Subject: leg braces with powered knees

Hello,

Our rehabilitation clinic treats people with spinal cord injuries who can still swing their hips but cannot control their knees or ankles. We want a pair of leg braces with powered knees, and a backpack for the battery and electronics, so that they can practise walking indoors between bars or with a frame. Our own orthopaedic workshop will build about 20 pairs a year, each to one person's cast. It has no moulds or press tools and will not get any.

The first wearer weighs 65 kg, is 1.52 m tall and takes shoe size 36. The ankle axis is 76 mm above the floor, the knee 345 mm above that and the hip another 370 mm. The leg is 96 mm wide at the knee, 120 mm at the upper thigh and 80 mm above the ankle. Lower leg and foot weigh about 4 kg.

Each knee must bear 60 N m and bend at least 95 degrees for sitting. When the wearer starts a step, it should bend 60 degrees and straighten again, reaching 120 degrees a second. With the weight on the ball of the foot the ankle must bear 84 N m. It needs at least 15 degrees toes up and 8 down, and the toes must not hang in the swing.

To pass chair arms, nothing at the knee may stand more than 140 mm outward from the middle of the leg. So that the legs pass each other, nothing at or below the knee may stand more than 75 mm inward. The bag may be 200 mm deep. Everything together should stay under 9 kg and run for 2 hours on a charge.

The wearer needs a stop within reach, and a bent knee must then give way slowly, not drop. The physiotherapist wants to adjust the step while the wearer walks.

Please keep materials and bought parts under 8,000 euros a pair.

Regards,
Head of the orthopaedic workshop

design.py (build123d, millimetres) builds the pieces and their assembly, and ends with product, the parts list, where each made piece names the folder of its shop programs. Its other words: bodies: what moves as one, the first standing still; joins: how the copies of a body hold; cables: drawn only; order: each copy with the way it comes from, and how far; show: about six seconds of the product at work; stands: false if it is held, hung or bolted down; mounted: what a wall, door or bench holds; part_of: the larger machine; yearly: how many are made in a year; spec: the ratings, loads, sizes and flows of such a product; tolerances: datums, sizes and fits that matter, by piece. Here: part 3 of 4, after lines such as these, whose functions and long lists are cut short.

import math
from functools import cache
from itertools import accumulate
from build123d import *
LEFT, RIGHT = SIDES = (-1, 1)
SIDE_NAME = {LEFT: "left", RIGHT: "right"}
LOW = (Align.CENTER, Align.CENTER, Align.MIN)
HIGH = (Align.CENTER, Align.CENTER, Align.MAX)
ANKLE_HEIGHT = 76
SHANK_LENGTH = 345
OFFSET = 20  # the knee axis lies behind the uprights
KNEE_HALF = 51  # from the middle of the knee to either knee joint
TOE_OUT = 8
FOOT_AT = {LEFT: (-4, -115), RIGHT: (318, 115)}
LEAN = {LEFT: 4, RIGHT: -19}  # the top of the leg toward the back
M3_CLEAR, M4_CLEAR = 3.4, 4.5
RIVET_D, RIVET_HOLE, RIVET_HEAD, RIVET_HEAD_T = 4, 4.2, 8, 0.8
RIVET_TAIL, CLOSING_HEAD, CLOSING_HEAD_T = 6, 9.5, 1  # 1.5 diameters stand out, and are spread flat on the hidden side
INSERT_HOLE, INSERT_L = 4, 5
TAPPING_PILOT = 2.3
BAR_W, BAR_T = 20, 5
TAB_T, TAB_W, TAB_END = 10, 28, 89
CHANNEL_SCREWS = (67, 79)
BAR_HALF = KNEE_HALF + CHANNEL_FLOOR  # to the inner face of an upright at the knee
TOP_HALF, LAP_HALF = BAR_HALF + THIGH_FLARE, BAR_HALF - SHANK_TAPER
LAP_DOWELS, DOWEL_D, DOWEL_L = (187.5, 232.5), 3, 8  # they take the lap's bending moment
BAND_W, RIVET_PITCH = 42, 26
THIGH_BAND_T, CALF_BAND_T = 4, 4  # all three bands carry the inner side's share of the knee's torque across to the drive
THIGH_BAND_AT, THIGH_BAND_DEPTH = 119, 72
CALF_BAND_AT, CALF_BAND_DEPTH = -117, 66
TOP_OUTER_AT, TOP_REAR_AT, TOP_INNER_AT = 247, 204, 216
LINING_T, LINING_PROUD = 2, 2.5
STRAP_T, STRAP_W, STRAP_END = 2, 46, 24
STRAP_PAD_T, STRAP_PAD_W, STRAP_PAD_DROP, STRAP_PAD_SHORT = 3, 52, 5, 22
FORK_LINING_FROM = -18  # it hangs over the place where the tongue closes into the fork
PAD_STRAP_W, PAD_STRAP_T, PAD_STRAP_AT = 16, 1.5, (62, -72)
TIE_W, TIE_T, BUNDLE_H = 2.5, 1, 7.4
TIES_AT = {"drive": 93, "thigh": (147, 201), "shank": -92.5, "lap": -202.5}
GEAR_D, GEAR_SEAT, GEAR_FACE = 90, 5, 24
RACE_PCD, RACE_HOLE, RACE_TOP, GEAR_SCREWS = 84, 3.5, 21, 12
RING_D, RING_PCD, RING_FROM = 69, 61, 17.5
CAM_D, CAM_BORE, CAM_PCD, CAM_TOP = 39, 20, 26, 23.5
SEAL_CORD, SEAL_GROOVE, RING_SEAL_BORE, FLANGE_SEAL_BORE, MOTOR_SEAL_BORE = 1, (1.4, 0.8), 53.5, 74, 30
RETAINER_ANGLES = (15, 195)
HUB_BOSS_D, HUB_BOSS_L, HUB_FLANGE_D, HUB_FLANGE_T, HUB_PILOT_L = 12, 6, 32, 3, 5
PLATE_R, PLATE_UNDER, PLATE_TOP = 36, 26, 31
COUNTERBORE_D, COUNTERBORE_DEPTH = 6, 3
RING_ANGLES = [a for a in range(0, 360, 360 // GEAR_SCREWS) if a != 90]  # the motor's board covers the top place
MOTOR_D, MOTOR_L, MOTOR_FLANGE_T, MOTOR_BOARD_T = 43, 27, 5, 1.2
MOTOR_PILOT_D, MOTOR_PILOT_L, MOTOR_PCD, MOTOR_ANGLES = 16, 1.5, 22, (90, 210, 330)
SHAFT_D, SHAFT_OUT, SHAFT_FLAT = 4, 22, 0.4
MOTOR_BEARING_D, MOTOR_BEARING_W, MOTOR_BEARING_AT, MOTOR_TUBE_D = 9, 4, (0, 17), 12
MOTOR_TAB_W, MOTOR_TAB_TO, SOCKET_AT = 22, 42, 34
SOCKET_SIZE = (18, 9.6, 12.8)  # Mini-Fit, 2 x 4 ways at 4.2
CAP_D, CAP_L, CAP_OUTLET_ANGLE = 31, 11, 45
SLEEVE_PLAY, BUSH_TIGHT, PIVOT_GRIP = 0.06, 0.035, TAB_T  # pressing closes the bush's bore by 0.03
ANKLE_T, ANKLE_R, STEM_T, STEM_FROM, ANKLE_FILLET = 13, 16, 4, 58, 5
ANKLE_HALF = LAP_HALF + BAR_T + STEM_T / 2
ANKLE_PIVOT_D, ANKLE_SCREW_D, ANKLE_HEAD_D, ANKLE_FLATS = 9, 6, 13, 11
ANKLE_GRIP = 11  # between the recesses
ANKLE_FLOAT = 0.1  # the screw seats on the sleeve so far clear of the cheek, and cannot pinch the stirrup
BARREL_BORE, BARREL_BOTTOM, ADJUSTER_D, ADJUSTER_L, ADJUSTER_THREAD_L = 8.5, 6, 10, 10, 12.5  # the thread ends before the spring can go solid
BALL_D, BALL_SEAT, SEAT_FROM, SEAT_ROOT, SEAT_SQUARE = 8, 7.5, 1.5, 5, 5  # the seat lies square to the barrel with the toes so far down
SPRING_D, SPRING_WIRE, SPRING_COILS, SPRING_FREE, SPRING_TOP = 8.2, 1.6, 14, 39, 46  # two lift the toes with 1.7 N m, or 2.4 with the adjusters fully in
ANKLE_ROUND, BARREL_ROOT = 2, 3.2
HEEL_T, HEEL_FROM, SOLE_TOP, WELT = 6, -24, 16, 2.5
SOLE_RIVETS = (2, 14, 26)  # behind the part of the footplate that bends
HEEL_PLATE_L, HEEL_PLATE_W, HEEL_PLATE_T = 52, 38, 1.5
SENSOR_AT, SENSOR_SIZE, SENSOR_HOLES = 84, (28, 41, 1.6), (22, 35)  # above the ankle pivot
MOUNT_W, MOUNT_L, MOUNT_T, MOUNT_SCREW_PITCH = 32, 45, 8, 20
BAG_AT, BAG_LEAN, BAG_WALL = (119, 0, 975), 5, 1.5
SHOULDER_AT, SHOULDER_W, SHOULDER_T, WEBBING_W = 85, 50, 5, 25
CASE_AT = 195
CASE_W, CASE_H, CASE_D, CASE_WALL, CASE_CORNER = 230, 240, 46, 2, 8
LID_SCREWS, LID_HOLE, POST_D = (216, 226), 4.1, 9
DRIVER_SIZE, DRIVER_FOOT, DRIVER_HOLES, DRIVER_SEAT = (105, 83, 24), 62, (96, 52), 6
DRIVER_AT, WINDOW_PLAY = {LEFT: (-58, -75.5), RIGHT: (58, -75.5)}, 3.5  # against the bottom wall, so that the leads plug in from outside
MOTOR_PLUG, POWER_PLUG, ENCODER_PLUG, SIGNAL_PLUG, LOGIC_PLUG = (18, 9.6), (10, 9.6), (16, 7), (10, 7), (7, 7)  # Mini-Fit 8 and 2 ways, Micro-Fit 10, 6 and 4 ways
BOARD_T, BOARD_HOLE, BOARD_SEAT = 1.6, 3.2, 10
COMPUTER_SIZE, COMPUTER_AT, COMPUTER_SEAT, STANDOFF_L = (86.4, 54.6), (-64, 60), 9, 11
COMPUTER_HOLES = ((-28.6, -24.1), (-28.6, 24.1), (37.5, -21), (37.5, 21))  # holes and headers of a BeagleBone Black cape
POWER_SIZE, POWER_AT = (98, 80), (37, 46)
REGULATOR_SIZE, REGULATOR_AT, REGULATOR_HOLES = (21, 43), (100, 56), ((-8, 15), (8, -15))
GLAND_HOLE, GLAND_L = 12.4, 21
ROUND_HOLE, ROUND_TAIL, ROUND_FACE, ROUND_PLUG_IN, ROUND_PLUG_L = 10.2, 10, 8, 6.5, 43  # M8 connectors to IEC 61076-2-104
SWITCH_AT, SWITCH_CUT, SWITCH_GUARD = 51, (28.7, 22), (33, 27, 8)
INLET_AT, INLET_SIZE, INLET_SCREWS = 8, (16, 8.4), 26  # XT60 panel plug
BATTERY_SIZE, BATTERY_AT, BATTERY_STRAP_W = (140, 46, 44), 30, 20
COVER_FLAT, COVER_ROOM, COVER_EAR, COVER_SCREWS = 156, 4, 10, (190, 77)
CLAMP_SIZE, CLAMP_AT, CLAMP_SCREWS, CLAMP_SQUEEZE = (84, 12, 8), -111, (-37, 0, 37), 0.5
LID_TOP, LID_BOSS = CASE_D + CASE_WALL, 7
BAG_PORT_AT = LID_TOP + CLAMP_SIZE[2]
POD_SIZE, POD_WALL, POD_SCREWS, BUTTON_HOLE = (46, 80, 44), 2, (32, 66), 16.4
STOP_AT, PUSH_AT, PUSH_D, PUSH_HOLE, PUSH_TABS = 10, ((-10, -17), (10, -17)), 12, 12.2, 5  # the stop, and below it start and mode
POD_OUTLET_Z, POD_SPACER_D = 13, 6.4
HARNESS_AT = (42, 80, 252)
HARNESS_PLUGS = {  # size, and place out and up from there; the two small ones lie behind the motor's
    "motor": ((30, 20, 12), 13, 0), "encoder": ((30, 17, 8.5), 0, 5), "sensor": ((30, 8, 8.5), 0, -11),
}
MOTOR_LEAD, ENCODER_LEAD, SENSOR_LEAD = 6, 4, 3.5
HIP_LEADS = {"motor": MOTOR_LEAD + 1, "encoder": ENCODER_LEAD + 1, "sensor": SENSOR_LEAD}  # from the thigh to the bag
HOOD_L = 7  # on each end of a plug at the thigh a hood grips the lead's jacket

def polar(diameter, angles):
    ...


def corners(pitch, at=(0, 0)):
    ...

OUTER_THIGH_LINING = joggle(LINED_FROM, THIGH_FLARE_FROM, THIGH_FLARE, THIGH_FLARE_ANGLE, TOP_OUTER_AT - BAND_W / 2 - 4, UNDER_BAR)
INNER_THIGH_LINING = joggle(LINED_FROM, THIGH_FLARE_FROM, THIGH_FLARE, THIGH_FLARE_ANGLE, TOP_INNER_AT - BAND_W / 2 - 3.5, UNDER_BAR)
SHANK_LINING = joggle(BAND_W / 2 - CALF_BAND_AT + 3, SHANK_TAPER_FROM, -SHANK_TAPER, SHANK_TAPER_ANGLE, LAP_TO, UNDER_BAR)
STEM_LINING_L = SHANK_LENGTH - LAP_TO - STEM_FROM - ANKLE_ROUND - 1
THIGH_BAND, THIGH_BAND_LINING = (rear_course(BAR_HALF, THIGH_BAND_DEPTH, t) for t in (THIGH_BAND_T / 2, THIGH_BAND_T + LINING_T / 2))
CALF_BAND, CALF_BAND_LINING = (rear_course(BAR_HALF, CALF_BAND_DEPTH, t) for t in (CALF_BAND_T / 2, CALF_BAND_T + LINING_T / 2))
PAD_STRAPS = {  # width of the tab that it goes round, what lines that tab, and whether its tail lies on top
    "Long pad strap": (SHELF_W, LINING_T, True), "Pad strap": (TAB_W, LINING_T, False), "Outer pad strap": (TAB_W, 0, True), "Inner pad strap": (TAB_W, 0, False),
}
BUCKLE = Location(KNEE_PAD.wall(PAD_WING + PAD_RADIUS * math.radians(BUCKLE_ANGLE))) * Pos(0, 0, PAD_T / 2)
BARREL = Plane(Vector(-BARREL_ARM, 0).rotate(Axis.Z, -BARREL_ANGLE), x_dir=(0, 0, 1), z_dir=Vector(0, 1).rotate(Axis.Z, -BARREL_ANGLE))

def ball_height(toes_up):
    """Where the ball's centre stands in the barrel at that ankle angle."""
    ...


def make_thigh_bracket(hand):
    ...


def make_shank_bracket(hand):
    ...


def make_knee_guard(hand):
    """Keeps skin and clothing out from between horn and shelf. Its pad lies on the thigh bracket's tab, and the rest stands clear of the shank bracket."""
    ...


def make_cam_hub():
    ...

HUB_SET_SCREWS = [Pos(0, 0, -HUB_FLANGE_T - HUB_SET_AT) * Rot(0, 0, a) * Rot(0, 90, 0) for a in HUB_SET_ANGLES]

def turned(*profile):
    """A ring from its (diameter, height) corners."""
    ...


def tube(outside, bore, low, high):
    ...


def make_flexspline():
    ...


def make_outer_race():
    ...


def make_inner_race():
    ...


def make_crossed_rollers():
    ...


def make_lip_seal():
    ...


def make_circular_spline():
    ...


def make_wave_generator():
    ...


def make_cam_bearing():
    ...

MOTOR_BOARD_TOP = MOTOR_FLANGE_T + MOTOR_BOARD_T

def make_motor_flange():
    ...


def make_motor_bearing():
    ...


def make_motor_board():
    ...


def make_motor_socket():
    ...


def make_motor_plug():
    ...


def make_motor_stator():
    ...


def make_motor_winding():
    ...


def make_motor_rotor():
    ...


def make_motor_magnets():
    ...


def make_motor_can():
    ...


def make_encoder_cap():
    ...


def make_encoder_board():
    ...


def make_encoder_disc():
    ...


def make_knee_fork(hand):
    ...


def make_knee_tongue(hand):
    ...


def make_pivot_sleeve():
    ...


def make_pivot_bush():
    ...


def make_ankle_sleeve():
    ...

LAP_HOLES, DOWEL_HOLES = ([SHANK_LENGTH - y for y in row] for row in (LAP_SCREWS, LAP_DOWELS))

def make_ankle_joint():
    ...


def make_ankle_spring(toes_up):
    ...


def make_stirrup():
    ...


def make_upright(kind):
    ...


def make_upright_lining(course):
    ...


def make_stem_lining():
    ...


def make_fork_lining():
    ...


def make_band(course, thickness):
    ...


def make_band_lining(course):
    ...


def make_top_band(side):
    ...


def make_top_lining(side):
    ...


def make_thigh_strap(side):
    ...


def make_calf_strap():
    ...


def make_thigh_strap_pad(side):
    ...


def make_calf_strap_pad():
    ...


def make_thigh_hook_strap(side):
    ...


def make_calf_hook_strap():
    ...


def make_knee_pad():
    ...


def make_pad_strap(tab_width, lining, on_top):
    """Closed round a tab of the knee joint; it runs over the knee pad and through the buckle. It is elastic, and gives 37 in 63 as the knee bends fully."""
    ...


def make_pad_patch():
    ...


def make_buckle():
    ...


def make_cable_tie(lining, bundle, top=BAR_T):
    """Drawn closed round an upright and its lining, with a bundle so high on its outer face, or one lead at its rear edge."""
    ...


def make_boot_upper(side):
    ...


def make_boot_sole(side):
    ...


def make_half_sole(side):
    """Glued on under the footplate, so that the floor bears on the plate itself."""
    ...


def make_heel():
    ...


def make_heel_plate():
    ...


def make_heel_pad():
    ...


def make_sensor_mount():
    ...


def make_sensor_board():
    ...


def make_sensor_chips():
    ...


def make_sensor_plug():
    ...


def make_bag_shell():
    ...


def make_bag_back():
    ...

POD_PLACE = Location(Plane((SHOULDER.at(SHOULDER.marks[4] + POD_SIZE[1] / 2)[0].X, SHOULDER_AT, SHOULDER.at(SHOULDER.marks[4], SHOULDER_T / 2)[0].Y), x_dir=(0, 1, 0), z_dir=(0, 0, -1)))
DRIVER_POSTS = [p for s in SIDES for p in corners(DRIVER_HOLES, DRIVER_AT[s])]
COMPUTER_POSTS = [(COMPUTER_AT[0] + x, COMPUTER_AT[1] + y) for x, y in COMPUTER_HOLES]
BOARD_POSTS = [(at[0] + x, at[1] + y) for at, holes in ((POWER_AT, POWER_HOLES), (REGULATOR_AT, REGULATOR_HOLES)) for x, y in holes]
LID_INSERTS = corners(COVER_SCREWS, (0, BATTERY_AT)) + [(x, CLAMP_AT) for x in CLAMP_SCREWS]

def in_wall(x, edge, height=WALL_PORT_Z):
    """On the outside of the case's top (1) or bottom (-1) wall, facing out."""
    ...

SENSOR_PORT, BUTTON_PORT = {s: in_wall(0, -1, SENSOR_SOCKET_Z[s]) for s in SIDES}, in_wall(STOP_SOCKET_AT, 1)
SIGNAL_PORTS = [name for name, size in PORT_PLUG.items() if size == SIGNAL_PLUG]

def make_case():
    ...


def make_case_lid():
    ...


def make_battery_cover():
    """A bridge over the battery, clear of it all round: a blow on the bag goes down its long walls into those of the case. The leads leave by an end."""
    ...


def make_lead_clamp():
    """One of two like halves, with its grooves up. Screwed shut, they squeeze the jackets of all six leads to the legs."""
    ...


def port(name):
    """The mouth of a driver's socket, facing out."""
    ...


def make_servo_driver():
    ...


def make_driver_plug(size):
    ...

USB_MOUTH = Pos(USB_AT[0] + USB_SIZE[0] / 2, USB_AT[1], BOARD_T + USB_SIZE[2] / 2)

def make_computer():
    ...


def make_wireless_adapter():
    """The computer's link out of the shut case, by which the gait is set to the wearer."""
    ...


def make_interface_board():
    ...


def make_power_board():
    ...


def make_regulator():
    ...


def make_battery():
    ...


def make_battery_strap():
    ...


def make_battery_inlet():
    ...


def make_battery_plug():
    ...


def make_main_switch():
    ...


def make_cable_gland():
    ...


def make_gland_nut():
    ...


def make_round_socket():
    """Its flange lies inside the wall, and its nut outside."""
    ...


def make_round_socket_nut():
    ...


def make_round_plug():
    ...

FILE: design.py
@cache
def make_harness_plug(name):
    length, width, height = HARNESS_PLUGS[name][0]
    with BuildPart() as plug:
        Box(length, width, height)
        chamfer(plug.edges().filter_by(Axis.X), 1)
        Box(5, width + 1, height + 1)  # where the halves meet
        with Locations(*[Rot(0, way * 90, 0) * Pos(0, 0, length / 2) for way in (-1, 1)]):
            Cone(min(width, height) / 2 - 0.2, HIP_LEADS[name] / 2 + 1, HOOD_L, align=LOW)
        with Locations((0, 0, (1 if name == "motor" else -1) * height / 2)):
            Box(16, 5, 5)  # latch
    return plug.part


POD_OUTLET = Location((0, POD_SIZE[1] / 2, POD_OUTLET_Z), (-90, 0, 90))


@cache
def make_stop_pod():
    width, length, height = POD_SIZE
    with BuildPart() as pod:
        with BuildSketch():
            RectangleRounded(width, length, 7)
        extrude(amount=height)
        fillet(pod.edges().group_by(Axis.Z)[-1], 3)
        with BuildSketch():
            RectangleRounded(width - 2 * POD_WALL, length - 2 * POD_WALL, 7 - POD_WALL)
            with Locations(*corners((POD_SCREWS[0] + 3, POD_SCREWS[1] + 3))):
                RectangleRounded(11, 11, 3, mode=Mode.SUBTRACT)
        extrude(amount=height - POD_WALL, mode=Mode.SUBTRACT)
        with Locations((0, STOP_AT)):
            Hole(BUTTON_HOLE / 2)
        with Locations(*PUSH_AT):
            Hole(PUSH_HOLE / 2)
        with Locations(*corners(POD_SCREWS)):
            Cylinder(TAPPING_PILOT / 2, 11, align=LOW, mode=Mode.SUBTRACT)
        with Locations(POD_OUTLET):
            Hole(GLAND_HOLE / 2, POD_WALL)
    return pod.part


@cache
def make_pod_plate():
    with BuildPart() as plate:
        with BuildSketch():
            RectangleRounded(*POD_SIZE[:2], 7)
        extrude(amount=POD_WALL)
        with Locations(*corners(POD_SCREWS)):
            Cylinder(POD_SPACER_D / 2, POD_WALL + SHOULDER_T, align=LOW)  # through the shoulder strap, so that the screws clamp solid
            Hole(M3_CLEAR / 2)
    return plate.part


@cache
def make_stop_button():
    with BuildPart() as button:
        add(turned((0, -9.5), (16, -9.5), (16, 0), (20, 0), (20, 5), (13, 5), (13, 13), (0, 13)))
        with Locations((0, 0, 13)):
            Cylinder(15, 14, align=LOW)
        fillet(button.edges().group_by(Axis.Z)[-1], 7)
    return button.part


@cache
def make_stop_contacts():
    with BuildPart() as contacts:
        add(tube(20, 16, -9.5, -POD_WALL))  # fixing ring
        with Locations((0, 0, -9.5)):
            Box(17.6, 17.8, 18.5, align=HIGH)
        with Locations((0, 0, -28)), GridLocations(8.8, 13.3, 2, 2):
            Box(2.8, 0.5, 6, align=HIGH)
    return contacts.part


@cache
def make_push_body():
    with BuildPart() as body:
        add(turned((0, -18), (10, -18), (10, -12), (PUSH_D, -12), (PUSH_D, 0), (14, 0), (14, 0.7), (12.4, 1.5), (9.2, 1.5), (9.2, -0.2), (10.4, -0.2), (10.4, -2.6), (0, -2.6)))
        with Locations((0, 0, -18)), GridLocations(PUSH_TABS, 0, 2, 1):
            Box(0.5, 2.2, 5, align=HIGH)
    return body.part


@cache
def make_push_cap():
    with BuildPart() as cap:
        add(turned((0, -2.6), (4, -2.6), (4, -1), (10.2, -1), (10.2, -0.2), (9, -0.2), (9, 1.8), (0, 1.8)))  # plunger, retaining collar and cap
        fillet(cap.edges().sort_by(Axis.Z)[-1], 0.25)
    return cap.part


@cache
def make_push_nut():
    with BuildPart() as nut:
        with BuildSketch():
            RegularPolygon(7, 6, major_radius=False, rotation=30)
            Circle(PUSH_D / 2, mode=Mode.SUBTRACT)
        extrude(amount=-3)
    return nut.part


# ---------------------------------------------------------------- standard parts

def socket(across, top, depth):
    with BuildPart() as key:
        with BuildSketch(Plane.XY.offset(top)):
            RegularPolygon(across / 2, 6, major_radius=False)
        extrude(amount=-depth)
    return key.part


def shank(d, length):
    return (0, -length), (0.78 * d, -length), (d, 0.12 * d - length)


@cache
def make_cap_screw(length):
    return turned(*shank(3, length), (3, 0), (5.5, 0), (5.5, 2.7), (5, 3), (0, 3)) - socket(2.5, 3, 1.65)  # ISO 4762 M3


@cache
def make_countersunk_screw(d, length):
    head = 2.24 * d
    return turned(*shank(d, length), (d, (d - head) / 2), (head, 0), (0, 0)) - socket(d / 2 + 0.5, 0, 0.44 * d)  # ISO 10642


@cache
def make_button_screw(d, length):
    head, key, height = *{4: (7.6, 2.5), 6: (10.5, 4)}[d], 0.55 * d
    dome = [(head * across, height * up) for across, up in ((1, 0), (1, 0.15), (0.9, 0.4), (0.7, 0.77), (0.45, 1), (0, 1))]
    return turned(*shank(d, length), (d, 0), *dome) - socket(key, height, 0.33 * d)  # ISO 7380


@cache
def make_dowel():
    return turned((0, 0), (DOWEL_D - 0.6, 0), (DOWEL_D, 0.3), (DOWEL_D, DOWEL_L - 0.3), (DOWEL_D - 0.6, DOWEL_L), (0, DOWEL_L))  # ISO 2338 m6


@cache
def make_set_screw(d, length):
    return turned(*shank(d, length), (d, 0), (0, 0)) - socket(d / 2, 0, 0.45 * d)  # ISO 4026


@cache
def make_pan_screw(d, length):
    head, height = 1.89 * d, 0.82 * d
    with BuildPart() as screw:
        add(turned(*shank(d, length), (d, 0), (head, 0), (head, 0.45 * height), (0.85 * head, 0.8 * height), (0.6 * head, height), (0, height)))
        with Locations((0, 0, height)), PolarLocations(0, 2, 0, 180):
            Box(0.5 * head, 0.12 * head, height, mode=Mode.SUBTRACT)
    return screw.part


@cache
def make_rivet(grip):
    """As set: its own flat head above, and the closing head below."""
    closed = -grip - CLOSING_HEAD_T
    return turned((0, RIVET_HEAD_T), (RIVET_HEAD - 1, RIVET_HEAD_T), (RIVET_HEAD, 0), (RIVET_D, 0), (RIVET_D, -grip), (CLOSING_HEAD, -grip), (CLOSING_HEAD - 1, closed), (0, closed))


@cache
def make_insert():
    return tube(INSERT_HOLE, 3, -INSERT_L, 0)


@cache
def make_standoff():
    with BuildPart() as standoff:
        with BuildSketch():
            RegularPolygon(2.75, 6, major_radius=False)
        extrude(amount=STANDOFF_L)
        Cylinder(1.5, 6, align=HIGH)
        with Locations((0, 0, STANDOFF_L)):
            Hole(1.5, 7)
    return standoff.part


@cache
def make_o_ring(bore):
    with BuildPart() as ring:
        Torus((bore + SEAL_CORD) / 2, SEAL_CORD / 2)
    return ring.part


@cache
def make_ball():
    with BuildPart() as ball:
        Sphere(BALL_D / 2)
    return ball.part


# ---------------------------------------------------------------- where everything stands

def facing(way):
    """From a leg's frame to that of the flat pieces on its -y or +y side."""
    return Location(Plane((0, 0, 0), x_dir=(-way, 0, 0), z_dir=(0, way, 0)))


OVER = Rot(0, 180, 0)
HANDED = {LEFT: Rot(180, 0, 0), RIGHT: Rot(0, 0, 0)}  # a piece drawn for the +y side serves the other one upside down
FLOOR = {s: Pos(*FOOT_AT[s], 0) * Rot(0, 0, -s * TOE_OUT) for s in SIDES}
FOOT = {s: FLOOR[s] * Pos(0, 0, ANKLE_HEIGHT) for s in SIDES}
BARS = {s: FOOT[s] * Rot(0, LEAN[s], 0) * Pos(0, 0, SHANK_LENGTH) for s in SIDES}  # between the uprights, level with the knee
KNEE = {s: BARS[s] * Pos(OFFSET, 0, 0) for s in SIDES}
DRIVE = {s: KNEE[s] * facing(s) * Pos(0, 0, KNEE_HALF) for s in SIDES}
HINGE = {s: KNEE[s] * facing(-s) * Pos(0, 0, KNEE_HALF) for s in SIDES}
MOTOR = {s: DRIVE[s] * Pos(0, 0, PLATE_TOP) for s in SIDES}
ENCODER = {s: MOTOR[s] * Pos(0, 0, MOTOR_L) * Rot(0, 0, -s * CAP_OUTLET_ANGLE) for s in SIDES}
HUB = {s: DRIVE[s] * Pos(0, 0, RING_FROM) for s in SIDES}
SOCKET = {s: MOTOR[s] * Pos(0, SOCKET_AT, MOTOR_BOARD_TOP) for s in SIDES}
FLANKS = [(s, way) for s in SIDES for way in (s, -s)]  # outer, then inner side of each leg
FLANK = {(s, way): BARS[s] * facing(way) for s, way in FLANKS}
ANKLE = {(s, way): BARS[s] * Pos(0, way * ANKLE_HALF, -SHANK_LENGTH) * facing(1) for s, way in FLANKS}
STEM = {(s, way): FLANK[s, way] * Pos(0, -SHANK_LENGTH, ANKLE_HALF) for s, way in FLANKS}
SPRING = {f: ANKLE[f] * Location(BARREL) for f in FLANKS}
SENSOR = {s: STEM[s, s] * Pos(0, SENSOR_AT, STEM_T / 2) for s in SIDES}
KNEE_PIVOT = {s: HINGE[s] * Pos(0, 0, TAB_T / 2) for s in SIDES}
PAD_CORNERS = {s: [KNEE[s] * Pos(0, 0, z) * HANDED[way] for z in PAD_STRAP_AT for way in (s, -s)] for s in SIDES}
HARNESS = {(s, name): KNEE[s] * Pos(HARNESS_AT[0], s * (HARNESS_AT[1] + out), HARNESS_AT[2] + up) * facing(s) for s in SIDES for name, (_, out, up) in HARNESS_PLUGS.items()}
BAG = Pos(*BAG_AT) * Rot(0, -BAG_LEAN, 0) * Location(Plane((0, 0, 0), x_dir=(0, 0, 1), z_dir=(1, 0, 0)))
CASE = BAG * Pos(CASE_AT, 0, 0) * Rot(0, 0, -90)
DRIVER = {s: CASE * Pos(*DRIVER_AT[s], DRIVER_SEAT) for s in SIDES}
COMPUTER = CASE * Pos(*COMPUTER_AT, COMPUTER_SEAT)
INTERFACE = COMPUTER * Pos(0, 0, BOARD_T + STANDOFF_L)
BATTERY = CASE * Pos(0, BATTERY_AT, LID_TOP)
CLAMP = CASE * Pos(0, CLAMP_AT, BAG_PORT_AT)
POD = BAG * POD_PLACE
GRIP = {"Band": THIGH_BAND_T + BAR_T, "Strap": THIGH_BAND_T + BAR_T + STRAP_T, "Calf": CALF_BAND_T + BAR_T + STRAP_T, "Sole": SOLE_TOP - HEEL_T + HEEL_PLATE_T}


def band_rivets(s, way, half, at, strap=0):
    return [FLANK[s, way] * Pos(0, at + up * RIVET_PITCH / 2, half + BAR_T + strap) for up in (-1, 1)]


def tie_place(s, half, at):
    """Round the outer upright, its head toward the front."""
    return BARS[s] * Pos(0, s * half, at) * (Rot(0, 0, 180) if s == LEFT else Rot(0, 180, 0))


if __name__ == "__main__":
    assembly = Compound(children=[
        BAG * make_bag_back(),  # Backpack back-1
        BAG * make_bag_shell(),  # Backpack shell-1
        CASE * make_case(),  # Case-1
        CASE * Pos(0, 0, CASE_D) * make_case_lid(),  # Case lid-1
        *[CASE * Pos(*p, DRIVER_SEAT) * make_insert() for p in DRIVER_POSTS],  # Insert
        *[CASE * Pos(*p, COMPUTER_SEAT) * make_insert() for p in COMPUTER_POSTS],  # Insert
        *[CASE * Pos(*p, BOARD_SEAT) * make_insert() for p in BOARD_POSTS],  # Insert
        *[CASE * Pos(*p, CASE_D) * make_insert() for p in corners(LID_SCREWS)],  # Insert
        *[CASE * in_wall(INLET_AT + s * INLET_SCREWS / 2, 1) * make_insert() for s in SIDES],  # Insert
        *[CASE * Pos(*p, LID_TOP) * make_insert() for p in LID_INSERTS],  # Insert
        *[CASE * Pos(*p, DRIVER_SEAT + 2) * make_pan_screw(3, 6) for p in DRIVER_POSTS],  # Case screw with thread lock
        *[INTERFACE * Pos(*p, BOARD_T) * make_pan_screw(3, 6) for p in COMPUTER_HOLES],  # Case screw with thread lock
        *[CASE * Pos(*p, BOARD_SEAT + BOARD_T) * make_pan_screw(3, 6) for p in BOARD_POSTS],  # Case screw with thread lock
        *[CASE * Pos(*p, LID_TOP) * make_pan_screw(3, 6) for p in corners(LID_SCREWS)],  # Case screw with thread lock
        *[CASE * in_wall(INLET_AT + s * INLET_SCREWS / 2, 1) * Pos(0, 0, 2) * make_pan_screw(3, 6) for s in SIDES],  # Case screw with thread lock
        *[BATTERY * Pos(*p, CASE_WALL) * make_pan_screw(3, 6) for p in corners(COVER_SCREWS)],  # Case screw with thread lock
        *[DRIVER[s] * make_servo_driver() for s in SIDES],  # Servo driver
        *[DRIVER[s] * port("motor") * make_driver_plug(MOTOR_PLUG) for s in SIDES],  # Driver motor plug
        *[DRIVER[s] * port("encoder") * make_driver_plug(ENCODER_PLUG) for s in SIDES],  # Driver encoder plug
        *[DRIVER[s] * port("power") * make_driver_plug(POWER_PLUG) for s in SIDES],  # Driver power plug
        *[DRIVER[s] * port(name) * make_driver_plug(SIGNAL_PLUG) for s in SIDES for name in SIGNAL_PORTS],  # Driver signal plug
        *[DRIVER[s] * port("logic") * make_driver_plug(LOGIC_PLUG) for s in SIDES],  # Driver logic plug
        COMPUTER * make_computer(),  # Computer-1
        COMPUTER * USB_MOUTH * make_wireless_adapter(),  # Wireless adapter-1
        *[COMPUTER * Pos(*p, BOARD_T) * make_standoff() for p in COMPUTER_HOLES],  # Standoff
        INTERFACE * make_interface_board(),  # Interface board-1
        CASE * Pos(*POWER_AT, BOARD_SEAT) * make_power_board(),  # Power board-1

        CASE * Pos(*REGULATOR_AT, BOARD_SEAT) * make_regulator(),  # Regulator-1
        CASE * in_wall(SWITCH_AT, 1) * make_main_switch(),  # Main switch-1
        CASE * in_wall(INLET_AT, 1) * make_battery_inlet(),  # Battery inlet-1
        CASE * in_wall(INLET_AT, 1) * Pos(0, 0, 2) * make_battery_plug(),  # Battery plug-1
        *[CASE * SENSOR_PORT[s] * Pos(0, 0, -CASE_WALL) * make_round_socket() for s in SIDES],  # Sensor socket
        *[CASE * SENSOR_PORT[s] * make_round_socket_nut() for s in SIDES],  # Sensor socket nut
        *[CASE * SENSOR_PORT[s] * Pos(0, 0, ROUND_FACE - CASE_WALL) * make_round_plug() for s in SIDES],  # Sensor lead plug
        CASE * BUTTON_PORT * Pos(0, 0, -CASE_WALL) * make_round_socket(),  # Stop socket-1
        CASE * BUTTON_PORT * make_round_socket_nut(),  # Stop socket nut-1
        CASE * BUTTON_PORT * Pos(0, 0, ROUND_FACE - CASE_WALL) * make_round_plug(),  # Stop lead plug-1
        BATTERY * make_battery(),  # Battery-1
        BATTERY * make_battery_strap(),  # Battery strap-1
        BATTERY * make_battery_cover(),  # Battery cover-1
        *[CLAMP * turn * make_lead_clamp() for turn in (Location(), OVER)],  # Lead clamp
        *[CLAMP * Pos(x, 0, CLAMP_SIZE[2]) * make_pan_screw(3, 20) for x in CLAMP_SCREWS],  # Clamp screw with thread lock
        POD * make_stop_pod(),  # Stop pod-1
        POD * Pos(0, 0, -SHOULDER_T - POD_WALL) * make_pod_plate(),  # Pod plate-1
        *[POD * Pos(*p, -SHOULDER_T - POD_WALL) * OVER * make_pan_screw(2.9, 16) for p in corners(POD_SCREWS)],  # Pod screw
        POD * Pos(0, STOP_AT, POD_SIZE[2]) * make_stop_button(),  # Emergency stop button-1
        POD * Pos(0, STOP_AT, POD_SIZE[2]) * make_stop_contacts(),  # Emergency stop contacts-1
        *[POD * Pos(*p, POD_SIZE[2]) * make_push_body() for p in PUSH_AT],  # Push button body
        POD * Pos(*PUSH_AT[0], POD_SIZE[2]) * make_push_cap(),  # Start button-1
        POD * Pos(*PUSH_AT[1], POD_SIZE[2]) * make_push_cap(),  # Mode button-1
        *[POD * Pos(*p, POD_SIZE[2] - POD_WALL) * make_push_nut() for p in PUSH_AT],  # Push button nut
        POD * POD_OUTLET * make_cable_gland(),  # Cable gland-1
        POD * POD_OUTLET * Pos(0, 0, -POD_WALL) * OVER * make_gland_nut(),  # Gland nut-1

        DRIVE[LEFT] * make_thigh_bracket(LEFT),  # Left thigh bracket-1
        DRIVE[RIGHT] * make_thigh_bracket(RIGHT),  # Right thigh bracket-1
        DRIVE[LEFT] * make_knee_guard(LEFT),  # Left knee guard-1
        DRIVE[RIGHT] * make_knee_guard(RIGHT),  # Right knee guard-1
        DRIVE[LEFT] * make_shank_bracket(LEFT),  # Left shank bracket-1
        DRIVE[RIGHT] * make_shank_bracket(RIGHT),  # Right shank bracket-1
        *[DRIVE[s] * make_circular_spline() for s in SIDES],  # Circular spline
        *[DRIVE[s] * make_inner_race() for s in SIDES],  # Output bearing inner ring
        *[DRIVE[s] * make_outer_race() for s in SIDES],  # Output bearing outer ring
        *[DRIVE[s] * make_crossed_rollers() for s in SIDES],  # Crossed rollers
        *[DRIVE[s] * make_lip_seal() for s in SIDES],  # Lip seal
        *[DRIVE[s] * Rot(0, 0, (s - 1) * RETAINER_ANGLES[0]) * make_flexspline() for s in SIDES],  # Flexspline
        *[DRIVE[s] * make_wave_generator() for s in SIDES],  # Wave generator
        *[DRIVE[s] * make_cam_bearing() for s in SIDES],  # Wave generator bearing
        *[DRIVE[s] * Pos(0, 0, GEAR_FACE - SEAL_GROOVE[1] / 2) * make_o_ring(RING_SEAL_BORE) for s in SIDES],  # Ring seal
        *[DRIVE[s] * Pos(0, 0, GEAR_SEAT - SEAL_GROOVE[1] / 2) * make_o_ring(FLANGE_SEAL_BORE) for s in SIDES],  # Flange seal
        *[MOTOR[s] * Pos(0, 0, -SEAL_GROOVE[1] / 2) * make_o_ring(MOTOR_SEAL_BORE) for s in SIDES],  # Motor seal
        *[DRIVE[s] * Pos(p.X, p.Y, PLATE_TOP - COUNTERBORE_DEPTH) * make_cap_screw(10) for s in SIDES for p in polar(RING_PCD, RING_ANGLES)],  # Ring screw with thread lock
        *[DRIVE[s] * Pos(p.X, p.Y, RACE_TOP) * make_cap_screw(20) for s in SIDES for p in polar(RACE_PCD, range(0, 360, 360 // GEAR_SCREWS))],  # Race screw with thread lock
        *[HUB[s] * make_cam_hub() for s in SIDES],  # Cam hub
        *[HUB[s] * Pos(p.X, p.Y, -HUB_FLANGE_T) * OVER * make_cap_screw(8) for s in SIDES for p in polar(CAM_PCD, range(0, 360, 90))],  # Cam screw with thread lock
        *[HUB[s] * at * Pos(0, 0, SHAFT_D / 2 + 4 - flat) * make_set_screw(3, 4) for s in SIDES for at, flat in zip(HUB_SET_SCREWS, (SHAFT_FLAT, 0))],  # Hub set screw with thread lock
        *[MOTOR[s] * make_motor_flange() for s in SIDES],  # Motor flange
        *[MOTOR[s] * Pos(0, 0, z) * make_motor_bearing() for s in SIDES for z in MOTOR_BEARING_AT],  # Motor bearing
        *[MOTOR[s] * make_motor_board() for s in SIDES],  # Motor Hall board
        *[MOTOR[s] * make_motor_stator() for s in SIDES],  # Motor stator
        *[MOTOR[s] * make_motor_winding() for s in SIDES],  # Motor winding
        *[MOTOR[s] * make_motor_rotor() for s in SIDES],  # Motor rotor
        *[MOTOR[s] * make_motor_magnets() for s in SIDES],  # Motor magnets
        *[MOTOR[s] * make_motor_can() for s in SIDES],  # Motor can
        *[SOCKET[s] * make_motor_socket() for s in SIDES],  # Motor socket
        *[SOCKET[s] * Pos(0, 0, SOCKET_SIZE[2]) * make_motor_plug() for s in SIDES],  # Motor plug
        *[ENCODER[s] * make_encoder_cap() for s in SIDES],  # Encoder cap
        *[ENCODER[s] * make_encoder_board() for s in SIDES],  # Encoder board
        *[ENCODER[s] * make_encoder_disc() for s in SIDES],  # Encoder disc
        *[DRIVE[s] * Pos(p.X, p.Y, PLATE_UNDER) * OVER * make_countersunk_screw(3, 8) for s in SIDES for p in polar(MOTOR_PCD, MOTOR_ANGLES)],  # Motor screw with thread lock

        HINGE[LEFT] * make_knee_fork(-LEFT),  # Left knee fork-1
        HINGE[RIGHT] * make_knee_fork(-RIGHT),  # Right knee fork-1
        HINGE[LEFT] * make_knee_tongue(-LEFT),  # Left knee tongue-1
        HINGE[RIGHT] * make_knee_tongue(-RIGHT),  # Right knee tongue-1
        *[KNEE_PIVOT[s] * make_pivot_bush() for s in SIDES],  # Pivot bush
        *[KNEE_PIVOT[s] * Pos(0, 0, PIVOT_GRIP / 2) * make_pivot_sleeve() for s in SIDES],  # Pivot sleeve
        *[KNEE_PIVOT[s] * Pos(0, 0, -PIVOT_GRIP / 2) * OVER * make_button_screw(4, 8) for s in SIDES],  # Pivot screw with thread lock
        *[FLANK[s, s] * Pos(0, 0, BAR_HALF) * make_upright("outer thigh") for s in SIDES],  # Outer thigh upright
        *[FLANK[s, -s] * Pos(0, 0, BAR_HALF) * make_upright("inner thigh") for s in SIDES],  # Inner thigh upright
        *[FLANK[f] * Pos(0, 0, BAR_HALF) * Rot(0, 0, 180) * make_upright("shank") for f in FLANKS],  # Shank upright
        *[FLANK[f] * Pos(0, up * y, BAR_HALF + BAR_T) * make_countersunk_screw(4, 10) for f in FLANKS for up in (1, -1) for y in CHANNEL_SCREWS],  # Upright screw with thread lock
        *[ANKLE[f] * make_ankle_joint() for f in FLANKS],  # Ankle joint
        *[STEM[f] * Pos(0, 0, -ANKLE_GRIP / 2) * OVER * make_ankle_sleeve() for f in FLANKS],  # Ankle sleeve
        *[STEM[f] * Pos(0, 0, ANKLE_GRIP / 2 + ANKLE_FLOAT) * make_button_screw(ANKLE_SCREW_D, 8) for f in FLANKS],  # Ankle screw with thread lock
        *[STEM[f] * Pos(0, y, STEM_T / 2) * make_button_screw(4, 8) for f in FLANKS for y in LAP_HOLES],  # Lap screw with thread lock
        *[STEM[f] * Pos(0, y, STEM_T / 2 - DOWEL_L) * make_dowel() for f in FLANKS for y in DOWEL_HOLES],  # Lap dowel
        *[SPRING[f] * Pos(0, 0, ball_height(-LEAN[f[0]])) * make_ball() for f in FLANKS],  # Ankle ball
        *[SPRING[LEFT, way] * Pos(0, 0, SPRING_TOP) * OVER * make_ankle_spring(-LEAN[LEFT]) for way in (LEFT, RIGHT)],  # Left ankle spring
        *[SPRING[RIGHT, way] * Pos(0, 0, SPRING_TOP) * OVER * make_ankle_spring(-LEAN[RIGHT]) for way in (RIGHT, LEFT)],  # Right ankle spring
        *[SPRING[f] * Pos(0, 0, SPRING_TOP + ADJUSTER_L) * make_set_screw(ADJUSTER_D, ADJUSTER_L) for f in FLANKS],  # Spring adjuster with thread lock

        BARS[LEFT] * Pos(0, 0, TOP_OUTER_AT) * make_top_band(LEFT),  # Left top band-1
        BARS[RIGHT] * Pos(0, 0, TOP_OUTER_AT) * make_top_band(RIGHT),  # Right top band-1
        *[BARS[s] * Pos(0, 0, THIGH_BAND_AT) * make_band(THIGH_BAND, THIGH_BAND_T) for s in SIDES],  # Thigh band
        *[BARS[s] * Pos(0, 0, CALF_BAND_AT) * make_band(CALF_BAND, CALF_BAND_T) for s in SIDES],  # Calf band
        *[at * make_rivet(GRIP["Band"]) for s, way in FLANKS for at in band_rivets(s, way, BAR_HALF, THIGH_BAND_AT)],  # Band rivet
        *[at * make_rivet(GRIP["Strap"]) for s, way in FLANKS for at in band_rivets(s, way, TOP_HALF, TOP_OUTER_AT if way == s else TOP_INNER_AT, STRAP_T)],  # Strap rivet
        *[at * make_rivet(GRIP["Calf"]) for s, way in FLANKS for at in band_rivets(s, way, BAR_HALF, CALF_BAND_AT, STRAP_T)],  # Calf rivet
        BARS[LEFT] * Pos(0, 0, TOP_OUTER_AT) * make_top_lining(LEFT),  # Left top lining-1
        BARS[RIGHT] * Pos(0, 0, TOP_OUTER_AT) * make_top_lining(RIGHT),  # Right top lining-1
        *[BARS[s] * Pos(0, 0, THIGH_BAND_AT) * make_band_lining(THIGH_BAND_LINING) for s in SIDES],  # Thigh band lining
        *[BARS[s] * Pos(0, 0, CALF_BAND_AT) * make_band_lining(CALF_BAND_LINING) for s in SIDES],  # Calf band lining
        *[FLANK[s, s] * Pos(0, 0, BAR_HALF) * make_upright_lining(OUTER_THIGH_LINING) for s in SIDES],  # Outer thigh lining
        *[FLANK[s, -s] * Pos(0, 0, BAR_HALF) * make_upright_lining(INNER_THIGH_LINING) for s in SIDES],  # Inner thigh lining
        *[FLANK[f] * Pos(0, 0, BAR_HALF) * Rot(0, 0, 180) * make_upright_lining(SHANK_LINING) for f in FLANKS],  # Shank lining
        *[STEM[f] * Pos(0, STEM_FROM + ANKLE_ROUND + STEM_LINING_L / 2, -STEM_T / 2) * OVER * make_stem_lining() for f in FLANKS],  # Stem lining
        *[FLANK[s, -s] * Pos(0, (FORK_LINING_FROM + TAB_END) / 2, KNEE_HALF) * OVER * make_fork_lining() for s in SIDES],  # Fork lining
        BARS[LEFT] * Pos(0, 0, TOP_OUTER_AT) * make_thigh_strap(LEFT),  # Left thigh strap-1
        BARS[RIGHT] * Pos(0, 0, TOP_OUTER_AT) * make_thigh_strap(RIGHT),  # Right thigh strap-1
        *[BARS[s] * Pos(0, 0, CALF_BAND_AT) * HANDED[s] * make_calf_strap() for s in SIDES],  # Calf strap
        BARS[LEFT] * Pos(0, 0, TOP_OUTER_AT - STRAP_PAD_DROP) * make_thigh_strap_pad(LEFT),  # Left thigh strap pad-1
        BARS[RIGHT] * Pos(0, 0, TOP_OUTER_AT - STRAP_PAD_DROP) * make_thigh_strap_pad(RIGHT),  # Right thigh strap pad-1
        *[BARS[s] * Pos(0, 0, CALF_BAND_AT - STRAP_PAD_DROP) * HANDED[s] * make_calf_strap_pad() for s in SIDES],  # Calf strap pad
        BARS[LEFT] * Pos(0, 0, TOP_OUTER_AT) * make_thigh_hook_strap(LEFT),  # Left thigh hook strap-1
        BARS[RIGHT] * Pos(0, 0, TOP_OUTER_AT) * make_thigh_hook_strap(RIGHT),  # Right thigh hook strap-1
        *[BARS[s] * Pos(0, 0, CALF_BAND_AT) * HANDED[s] * make_calf_hook_strap() for s in SIDES],  # Calf hook strap
        *[KNEE[s] * make_knee_pad() for s in SIDES],  # Knee pad
        *[KNEE[s] * HANDED[way] * make_pad_patch() for s, way in FLANKS],  # Pad patch
        *[PAD_CORNERS[s][0] * make_pad_strap(*PAD_STRAPS["Long pad strap"]) for s in SIDES],  # Long pad strap
        *[PAD_CORNERS[s][1] * make_pad_strap(*PAD_STRAPS["Pad strap"]) for s in SIDES],  # Pad strap
        *[PAD_CORNERS[s][2] * make_pad_strap(*PAD_STRAPS["Outer pad strap"]) for s in SIDES],  # Outer pad strap
        *[PAD_CORNERS[s][3] * make_pad_strap(*PAD_STRAPS["Inner pad strap"]) for s in SIDES],  # Inner pad strap
        *[at * BUCKLE * make_buckle() for s in SIDES for at in PAD_CORNERS[s]],  # Buckle
        *[tie_place(s, BAR_HALF, TIES_AT["drive"]) * make_cable_tie(0, BUNDLE_H) for s in SIDES],  # Drive cable tie
        *[tie_place(s, half, at) * make_cable_tie(LINING_T, BUNDLE_H) for s in SIDES for half, at in zip((BAR_HALF, TOP_HALF), TIES_AT["thigh"])],  # Thigh cable tie
        *[tie_place(s, BAR_HALF, TIES_AT["shank"]) * make_cable_tie(0, 0) for s in SIDES],  # Shank cable tie
        *[tie_place(s, LAP_HALF, TIES_AT["lap"]) * make_cable_tie(LINING_T, SENSOR_LEAD + 0.7, BAR_T + STEM_T) for s in SIDES],  # Lap cable tie
        *[HARNESS[s, "motor"] * make_harness_plug("motor") for s in SIDES],  # Harness plug
        *[HARNESS[s, "encoder"] * make_harness_plug("encoder") for s in SIDES],  # Harness encoder plug
        *[HARNESS[s, "sensor"] * make_harness_plug("sensor") for s in SIDES],  # Harness sensor plug

        *[SENSOR[s] * make_sensor_mount() for s in SIDES],  # Sensor mount
        *[SENSOR[s] * Pos(0, way * MOUNT_SCREW_PITCH / 2, 2) * make_pan_screw(3, 6) for s in SIDES for way in (-1, 1)],  # Mount screw with thread lock
        *[SENSOR[s] * Pos(0, 0, MOUNT_T) * make_sensor_board() for s in SIDES],  # Inertial sensor board
        *[SENSOR[s] * Pos(0, 0, MOUNT_T + SENSOR_SIZE[2]) * make_sensor_chips() for s in SIDES],  # Inertial sensor chips
        *[SENSOR[s] * Pos(0, SENSOR_SIZE[1] / 2 + 2, MOUNT_T + SENSOR_SIZE[2]) * make_sensor_plug() for s in SIDES],  # Inertial sensor plug
        *[SENSOR[s] * Pos(*p, MOUNT_T + SENSOR_SIZE[2]) * make_pan_screw(2.2, 6.5) for s in SIDES for p in corners(SENSOR_HOLES)],  # Sensor screw

        FLOOR[LEFT] * make_boot_upper(LEFT),  # Left boot upper-1
        FLOOR[RIGHT] * make_boot_upper(RIGHT),  # Right boot upper-1
        FLOOR[LEFT] * make_boot_sole(LEFT),  # Left boot sole-1
        FLOOR[RIGHT] * make_boot_sole(RIGHT),  # Right boot sole-1
        FLOOR[LEFT] * make_half_sole(LEFT),  # Left half sole-1
        FLOOR[RIGHT] * make_half_sole(RIGHT),  # Right half sole-1
        *[FOOT[s] * make_stirrup() for s in SIDES],  # Stirrup
        *[FLOOR[s] * Pos(0, 0, HEEL_T / 2) * HANDED[s] * Pos(0, 0, -HEEL_T / 2) * make_heel() for s in SIDES],  # Heel
        *[FLOOR[s] * Pos(SOLE_RIVETS[1], 0, SOLE_TOP) * make_heel_plate() for s in SIDES],  # Heel plate
        *[FLOOR[s] * Pos(SOLE_RIVETS[1], 0, SOLE_TOP + HEEL_PLATE_T) * make_heel_pad() for s in SIDES],  # Heel pad
        *[FLOOR[s] * Pos(x, 0, SOLE_TOP + HEEL_PLATE_T) * make_rivet(GRIP["Sole"]) for s in SIDES for x in SOLE_RIVETS],  # Sole rivet
    ])


# ---------------------------------------------------------------- the product

def point(frame, x=0, y=0, z=0):
    return [round(v, 4) for v in (frame * Pos(x, y, z)).position]


def toward(frame, x=0, y=0, z=0):
    return [round(v, 7) for v in ((frame * Pos(x, y, z)).position - frame.position).normalized()]


def run(name, first, count):
    return [f"{name}-{first + k}" for k in range(count)]


def own(s, name, count=1):
    """The copies of a piece that belong to one leg."""
    return run(name, 1 if s == LEFT else count + 1, count)


def each(s, *names):
    """One copy of each of these pieces; a name in lower case is that of a handed piece."""
    return [f"{SIDE_NAME[s].title()} {name}-1" if name[0].islower() else own(s, name)[0] for name in names]


def made(folder, material, finish, **more):
    return {"folder": folder, "material": material, "finish": finish, **more}


def handed(name, material, finish):
    return {f"{side.title()} {name}": made(f"{side} {name}".replace(" ", "_"), material, finish) for side in SIDE_NAME.values()}


def bought(what, material, finish, grams, threads=None, **more):
    return {"bought": what, "material": material, "finish": finish, "grams": grams, **({"threads": threads} if threads else {}), **more}


def rivet(grip):
    """The next stock length that leaves a tail to close."""
    length = 2 * math.ceil((grip + RIVET_TAIL) / 2)
    return bought(f"flat head copper rivet {RIVET_D} x {length}", "copper", "copper", round(0.3 + 0.11 * length, 1), set=True)


def thread(d, pitch, at, begin, end, male=False):
    x, y = tuple(at)[:2]
    return {"male": male, "d": d, "pitch": pitch, "from": [x, y, begin], "to": [x, y, end]}


GEAR = "strain wave reducer, short hat type, size 20, 160 to 1, 28 N m, with crossed roller output bearing"
FLAT_MOTOR = "flat brushless motor 45 mm, 24 V 70 W, 0.128 N m, 4860 rpm, with Hall sensors and optical encoder of 500 lines"
INERTIAL = "nine-axis inertial sensor board 28 x 41, 3.3 V, serial at 100 Hz"
BACKPACK = "backpack 12 l, with zip"
STOP = "latching emergency stop with a 30 mm mushroom head, for a 16 mm hole, two NC contacts"
SENSOR_SOCKET, STOP_SOCKET = (f"M8 panel socket, {ways} ways, A-coded, rear mounting, with nut and leads" for ways in (4, 6))
PUSH = "sealed push button with a coloured flush cap, for a 12 mm hole, momentary, 2 A, with nut"
GLAND = "nylon cable gland with locknut, M12 x 1.5, for 3.5 to 7 mm"
ALLOY, BAND_ALLOY, STAINLESS, HARD_STAINLESS = "aluminium 7075-T6", "aluminium 5052-H32", "stainless steel 304", "stainless steel 420"
RED, CREAM, BLUE, WHITE, BLACK = "#d8283f leather", "#efe6c8 leather", "#2a35a8 fabric", "#f8f6ea leather", "#161616 leather"

PIECES = {
    **handed("thigh bracket", ALLOY, "anodised aluminium"),
    **handed("shank bracket", ALLOY, "anodised aluminium"),
    **handed("knee fork", ALLOY, "anodised aluminium"),
    **handed("knee tongue", ALLOY, "anodised aluminium"),
    **handed("knee guard", "PA12", "white plastic"),
    **handed("top band", BAND_ALLOY, "#eadfc6 paint"),
    **handed("top lining", "leather", CREAM),
    **handed("thigh strap", "fabric", BLUE),
    **handed("thigh hook strap", "fabric", BLUE),
    **handed("thigh strap pad", "felt", BLUE),
    **handed("ankle spring", "spring steel", "bright steel"),
    "Cam hub": made("cam_hub", "steel C45", "blackened steel"),
    "Pivot sleeve": made("pivot_sleeve", "stainless steel 303", "stainless steel"),
    "Pivot bush": made("pivot_bush", "phosphor bronze", "bronze"),
    "Ankle sleeve": made("ankle_sleeve", "phosphor bronze", "bronze"),
    "Outer thigh upright": made("outer_thigh_upright", ALLOY, "anodised aluminium"),
    "Inner thigh upright": made("inner_thigh_upright", ALLOY, "anodised aluminium"),
    "Shank upright": made("shank_upright", ALLOY, "anodised aluminium"),
    "Ankle joint": made("ankle_joint", HARD_STAINLESS, "stainless steel"),  # the bar is bought quenched and tempered, 1.4021 QT800
    "Stirrup": made("stirrup", HARD_STAINLESS, "stainless steel"),
    "Heel plate": made("heel_plate", STAINLESS, "stainless steel"),
    "Heel pad": made("heel_pad", "leather", CREAM),
    "Heel": made("heel", "rubber NR", "black rubber"),
    "Thigh band": made("thigh_band", BAND_ALLOY, "aluminium"),
    "Calf band": made("calf_band", BAND_ALLOY, "aluminium"),
    "Thigh band lining": made("thigh_band_lining", "leather", RED),
    "Calf band lining": made("calf_band_lining", "leather", RED),
    "Outer thigh lining": made("outer_thigh_lining", "leather", RED),
    "Inner thigh lining": made("inner_thigh_lining", "leather", RED),
    "Shank lining": made("shank_lining", "leather", RED),
    "Stem lining": made("stem_lining", "leather", RED),
    "Fork lining": made("fork_lining", "leather", RED),
    "Calf strap": made("calf_strap", "fabric", BLUE),
    "Calf hook strap": made("calf_hook_strap", "fabric", BLUE),
    "Calf strap pad": made("calf_strap_pad", "felt", BLUE),
    "Knee pad": made("knee_pad", "leather", WHITE),
    "Sensor mount": made("sensor_mount", "PA12", "#e2d3a8 plastic"),
    "Case": made("case", "PA12", "light grey plastic"),
    "Case lid": made("case_lid", "PA12", "light grey plastic"),
    "Battery cover": made("battery_cover", "PA12", "light grey plastic"),
    "Lead clamp": made("lead_clamp", "PA12", "black plastic"),
    "Stop pod": made("stop_pod", "PA12", "yellow plastic"),
    "Pod plate": made("pod_plate", "PA12", "black plastic"),
    "Interface board": made("interface_board", "FR4", "green"),
    "Power board": made("power_board", "FR4", "green"),

    "Circular spline": bought(GEAR, "cast iron", "grey steel", 78, [thread(3, 0.5, p, GEAR_FACE, RING_FROM) for p in polar(RING_PCD, range(0, 360, 360 // GEAR_SCREWS))]),
    "Output bearing inner ring": bought(GEAR, "bearing steel", "bright steel", 98),
    "Output bearing outer ring": bought(GEAR, "bearing steel", "grey steel", 210),
    "Crossed rollers": bought(GEAR, "bearing steel", "bright steel", 22),
    "Lip seal": bought(GEAR, "rubber NBR", "black rubber", 2),
    "Flexspline": bought(GEAR, "alloy steel", "grey steel", 54),
    "Wave generator": bought(GEAR, "bearing steel", "bright steel", 38, [thread(3, 0.5, p, RING_FROM, CAM_TOP) for p in polar(CAM_PCD, range(0, 360, 90))]),
    "Wave generator bearing": bought(GEAR, "bearing steel", "bright steel", 18),
    "Motor flange": bought(FLAT_MOTOR, "aluminium", "aluminium", 21, [thread(3, 0.5, p, 0, MOTOR_FLANGE_T - 0.5) for p in polar(MOTOR_PCD, MOTOR_ANGLES)]),
    "Motor bearing": bought(FLAT_MOTOR, "bearing steel", "bright steel", 1),
    "Motor Hall board": bought(FLAT_MOTOR, "FR4", "#1f9a3a plastic", 4),
    "Motor stator": bought(FLAT_MOTOR, "electrical steel", "grey steel", 27),
    "Motor winding": bought(FLAT_MOTOR, "copper", "copper", 26),
    "Motor rotor": bought(FLAT_MOTOR, "steel", "bright steel", 34),
    "Motor magnets": bought(FLAT_MOTOR, "neodymium", "nickel", 18),
    "Motor can": bought(FLAT_MOTOR, "aluminium", "aluminium", 7),
    "Motor socket": bought(FLAT_MOTOR, "pa66", "white plastic", 2),
    "Encoder cap": bought(FLAT_MOTOR, "pa66", "black plastic", 4),
    "Encoder board": bought(FLAT_MOTOR, "FR4", "#1f9a3a plastic", 3),
    "Encoder disc": bought(FLAT_MOTOR, "aluminium", "bright steel", 2),
    "Motor plug": bought("keyed plug, Mini-Fit 8 ways, 13 A, side outlet", "pa66", "white plastic", 4),
    "Harness plug": bought("latching plug and socket on the cable, Mini-Fit 8 ways, 13 A, with strain relief hoods", "pa66", "white plastic", 10),
    "Harness encoder plug": bought("latching plug and socket on the cable, Micro-Fit 10 ways, 5 A, with strain relief hoods", "pa66", "black plastic", 5),
    "Harness sensor plug": bought("latching plug and socket on the cable, Micro-Fit 4 ways, 5 A, with strain relief hoods", "pa66", "black plastic", 3),
    "Inertial sensor board": bought(INERTIAL, "FR4", "#c02030 plastic", 4),
    "Inertial sensor chips": bought(INERTIAL, "epoxy", "black plastic", 1),
    "Inertial sensor plug": bought(INERTIAL, "pa66", "black plastic", 1),
    **{f"{side.title()} boot upper": bought(f"laced orthopaedic boot, size 36, {side}", "leather", BLACK, 170) for side in SIDE_NAME.values()},
    **{f"{side.title()} boot sole": bought(f"laced orthopaedic boot, size 36, {side}", "rubber", "black rubber", 145) for side in SIDE_NAME.values()},  # the workshop cuts its channel and rivet holes by hand
    **{f"{side.title()} half sole": bought(f"shoemaker's rubber half sole, 6 mm, size 36, {side}", "rubber", "black rubber", 45) for side in SIDE_NAME.values()},  # trimmed and feathered by hand
    "Pad patch": bought("self-adhesive hook tape 18 mm", "fabric", "#d9cf9a fabric", 0.2),
    **{name: bought("woven elastic strap 16 x 220 with loop, stretches by 100%", "fabric", "#f8f6ea fabric", 2.5) for name in PAD_STRAPS},
    "Buckle": bought("toothed buckle for a 16 mm strap, 400 N", "steel", "nickel", 2.5),
    **{f"{where} cable tie": bought("cable tie 2.5 x 100, nylon, 80 N", "pa66", "black plastic", 0.3, flexible=True) for where in ("Drive", "Thigh", "Shank", "Lap")},
    **{f"{where} rivet": rivet(grip) for where, grip in GRIP.items()},
    "Ring seal": {"bought": f"ORING {RING_SEAL_BORE}x{SEAL_CORD}"},
    "Flange seal": {"bought": f"ORING {FLANGE_SEAL_BORE}x{SEAL_CORD}"},
    "Motor seal": {"bought": f"ORING {MOTOR_SEAL_BORE}x{SEAL_CORD}"},
    "Ring screw with thread lock": {"bought": "ISO4762 M3x10"},
    "Race screw with thread lock": {"bought": "ISO4762 M3x20"},
    "Cam screw with thread lock": {"bought": "ISO4762 M3x8"},
    "Hub set screw with thread lock": {"bought": "ISO4026 M3x4"},
    "Motor screw with thread lock": {"bought": "ISO10642 M3x8"},
    "Upright screw with thread lock": {"bought": "ISO10642 M4x10"},
    "Pivot screw with thread lock": {"bought": "ISO7380 M4x8"},
    "Lap screw with thread lock": {"bought": "ISO7380 M4x8"},
    "Lap dowel": {"bought": f"ISO2338 {DOWEL_D}x{DOWEL_L}"},
    "Ankle screw with thread lock": {"bought": f"ISO7380 M{ANKLE_SCREW_D}x8"},
    "Spring adjuster with thread lock": {"bought": f"ISO4026 M{ADJUSTER_D}x{ADJUSTER_L}"},
    "Ankle ball": {"bought": f"BALL {BALL_D}"},
    "Mount screw with thread lock": {"bought": "ISO7045 M3x6"},
    "Sensor screw": {"bought": "TAPPING 2.2x6.5"},

    "Backpack back": bought(BACKPACK, "fabric", "#1b1b1e fabric", 130),
    "Backpack shell": bought(BACKPACK, "fabric", "#1b1b1e fabric", 90),
    "Battery": bought("lithium polymer battery, 6 cells, 22.2 V 4.5 Ah, with protection board and thermistor", "lithium polymer", "#27408b plastic", 620),
    "Battery strap": bought("hook-and-loop strap 20 x 250", "fabric", "black fabric", 4),
    "Battery inlet": bought("XT60 panel plug, 30 A", "pa66", "yellow plastic", 7),
    "Battery plug": bought("XT60 cable socket, 30 A", "pa66", "yellow plastic", 4),
    "Main switch": bought("snap-in rocker switch 31 x 25, one pole, 20 A at 24 V DC", "pa66", "black plastic", 12),
    "Servo driver": bought("servo driver for a brushless motor, 24 V, 5 A lasting, 10 A peak, CANopen, with its own logic supply input and a 24 V ready output", "aluminium", "#30343a paint", 150),
    "Driver motor plug": bought("keyed plug, Mini-Fit 8 ways, 13 A", "pa66", "white plastic", 4),
    "Driver power plug": bought("keyed plug, Mini-Fit 2 ways, 13 A", "pa66", "white plastic", 2),
    "Driver encoder plug": bought("keyed plug, Micro-Fit 10 ways, 5 A", "pa66", "black plastic", 2),
    "Driver signal plug": bought("keyed plug, Micro-Fit 6 ways, 5 A", "pa66", "black plastic", 1),
    "Driver logic plug": bought("keyed plug, Micro-Fit 4 ways, 5 A", "pa66", "black plastic", 1),
    "Computer": bought("single-board computer 86 x 55, BeagleBone Black, 5 V 2 W", "FR4", "#202020 plastic", 40),
    "Wireless adapter": bought("Wi-Fi nano adapter with a USB Standard-A plug, 5 V 0.5 W", "pa66", "black plastic", 2),
    "Regulator": bought("step-down regulator module, 24 V to 5 V 2 A", "FR4", "#2050a0 plastic", 12),
    "Emergency stop button": bought(STOP, "pa6", "red plastic", 11, [thread(16, 1, (0, 0), -9.5, -0.5, True)]),
    "Emergency stop contacts": bought(STOP, "pa6", "grey plastic", 6.5, [thread(16, 1, (0, 0), -9.5, -POD_WALL)]),
    "Push button body": bought(PUSH, "stainless steel", "stainless steel", 5, [thread(PUSH_D, 0.75, (0, 0), 0, -12, True)]),
    "Push button nut": bought(PUSH, "brass", "nickel", 1.1, [thread(PUSH_D, 0.75, (0, 0), 0, -3)]),
    "Start button": bought(PUSH, "pa66", "green plastic", 0.8),
    "Mode button": bought(PUSH, "pa66", "black plastic", 0.8),
    **{f"{what} socket": bought(unit, "brass", "nickel", 6, [thread(10, 0.75, (0, 0), 0, ROUND_FACE, True), thread(8, 1, (0, 0), ROUND_FACE, ROUND_FACE - ROUND_PLUG_IN - 0.5)])
       for what, unit in (("Sensor", SENSOR_SOCKET), ("Stop", STOP_SOCKET))},
    **{f"{what} socket nut": bought(unit, "brass", "nickel", 1, [thread(10, 0.75, (0, 0), 0, 2.5)]) for what, unit in (("Sensor", SENSOR_SOCKET), ("Stop", STOP_SOCKET))},
    **{f"{what} lead plug": bought(f"M8 cable plug, {ways} ways, A-coded, straight", "pa66", "black plastic", 8, [thread(8, 1, (0, 0), 0, -ROUND_PLUG_IN, True)]) for what, ways in (("Sensor", 4), ("Stop", 6))},
    "Cable gland": bought(GLAND, "pa6", "light grey plastic", 3.9, [thread(12, 1.5, (0, 0), 0, -7, True)]),
    "Gland nut": bought(GLAND, "pa6", "light grey plastic", 1, [thread(12, 1.5, (0, 0), 0, 5)]),

    "Standoff": bought("male-female hexagon standoff M3 x 11 + 6, 5.5 across flats, brass", "brass", "brass", 2.2, [thread(3, 0.5, (0, 0), 0, -6, True), thread(3, 0.5, (0, 0), STANDOFF_L, STANDOFF_L - 7)]),
    "Insert": {"bought": f"INSERT M3x{INSERT_L}"},
    "Case screw with thread lock": {"bought": "ISO7045 M3x6"},
    "Clamp screw with thread lock": {"bought": "ISO7045 M3x20"},
    "Pod screw": {"bought": "TAPPING 2.9x16"},
}

MOTOR_FIXED = ("Motor flange", "Motor Hall board", "Motor stator", "Motor winding", "Motor can", "Motor socket", "Encoder cap", "Encoder board")
MOTOR_TURNING = ("Motor rotor", "Motor magnets", "Encoder disc")
GEAR_ON_THIGH = ("Circular spline", "Output bearing inner ring")
GEAR_ON_SHANK = ("Flexspline", "Output bearing outer ring", "Crossed rollers", "Lip seal")
CAM = ("Wave generator", "Wave generator bearing")
HARNESS_JOINTS = ("Harness plug", "Harness encoder plug", "Harness sensor plug")
SENSOR_UNIT = ("Inertial sensor board", "Inertial sensor chips", "Inertial sensor plug")


def put(copies, frame=None, way=(0, 0, 1), travel=30):
    return {"put": list(copies), **({"from": toward(frame, *way), "travel": travel} if frame else {})}


def group(name, *steps):
    return {"group": name, "steps": list(steps)}


def in_place(copies, how):
    return {"put": list(copies), "in_place": how}
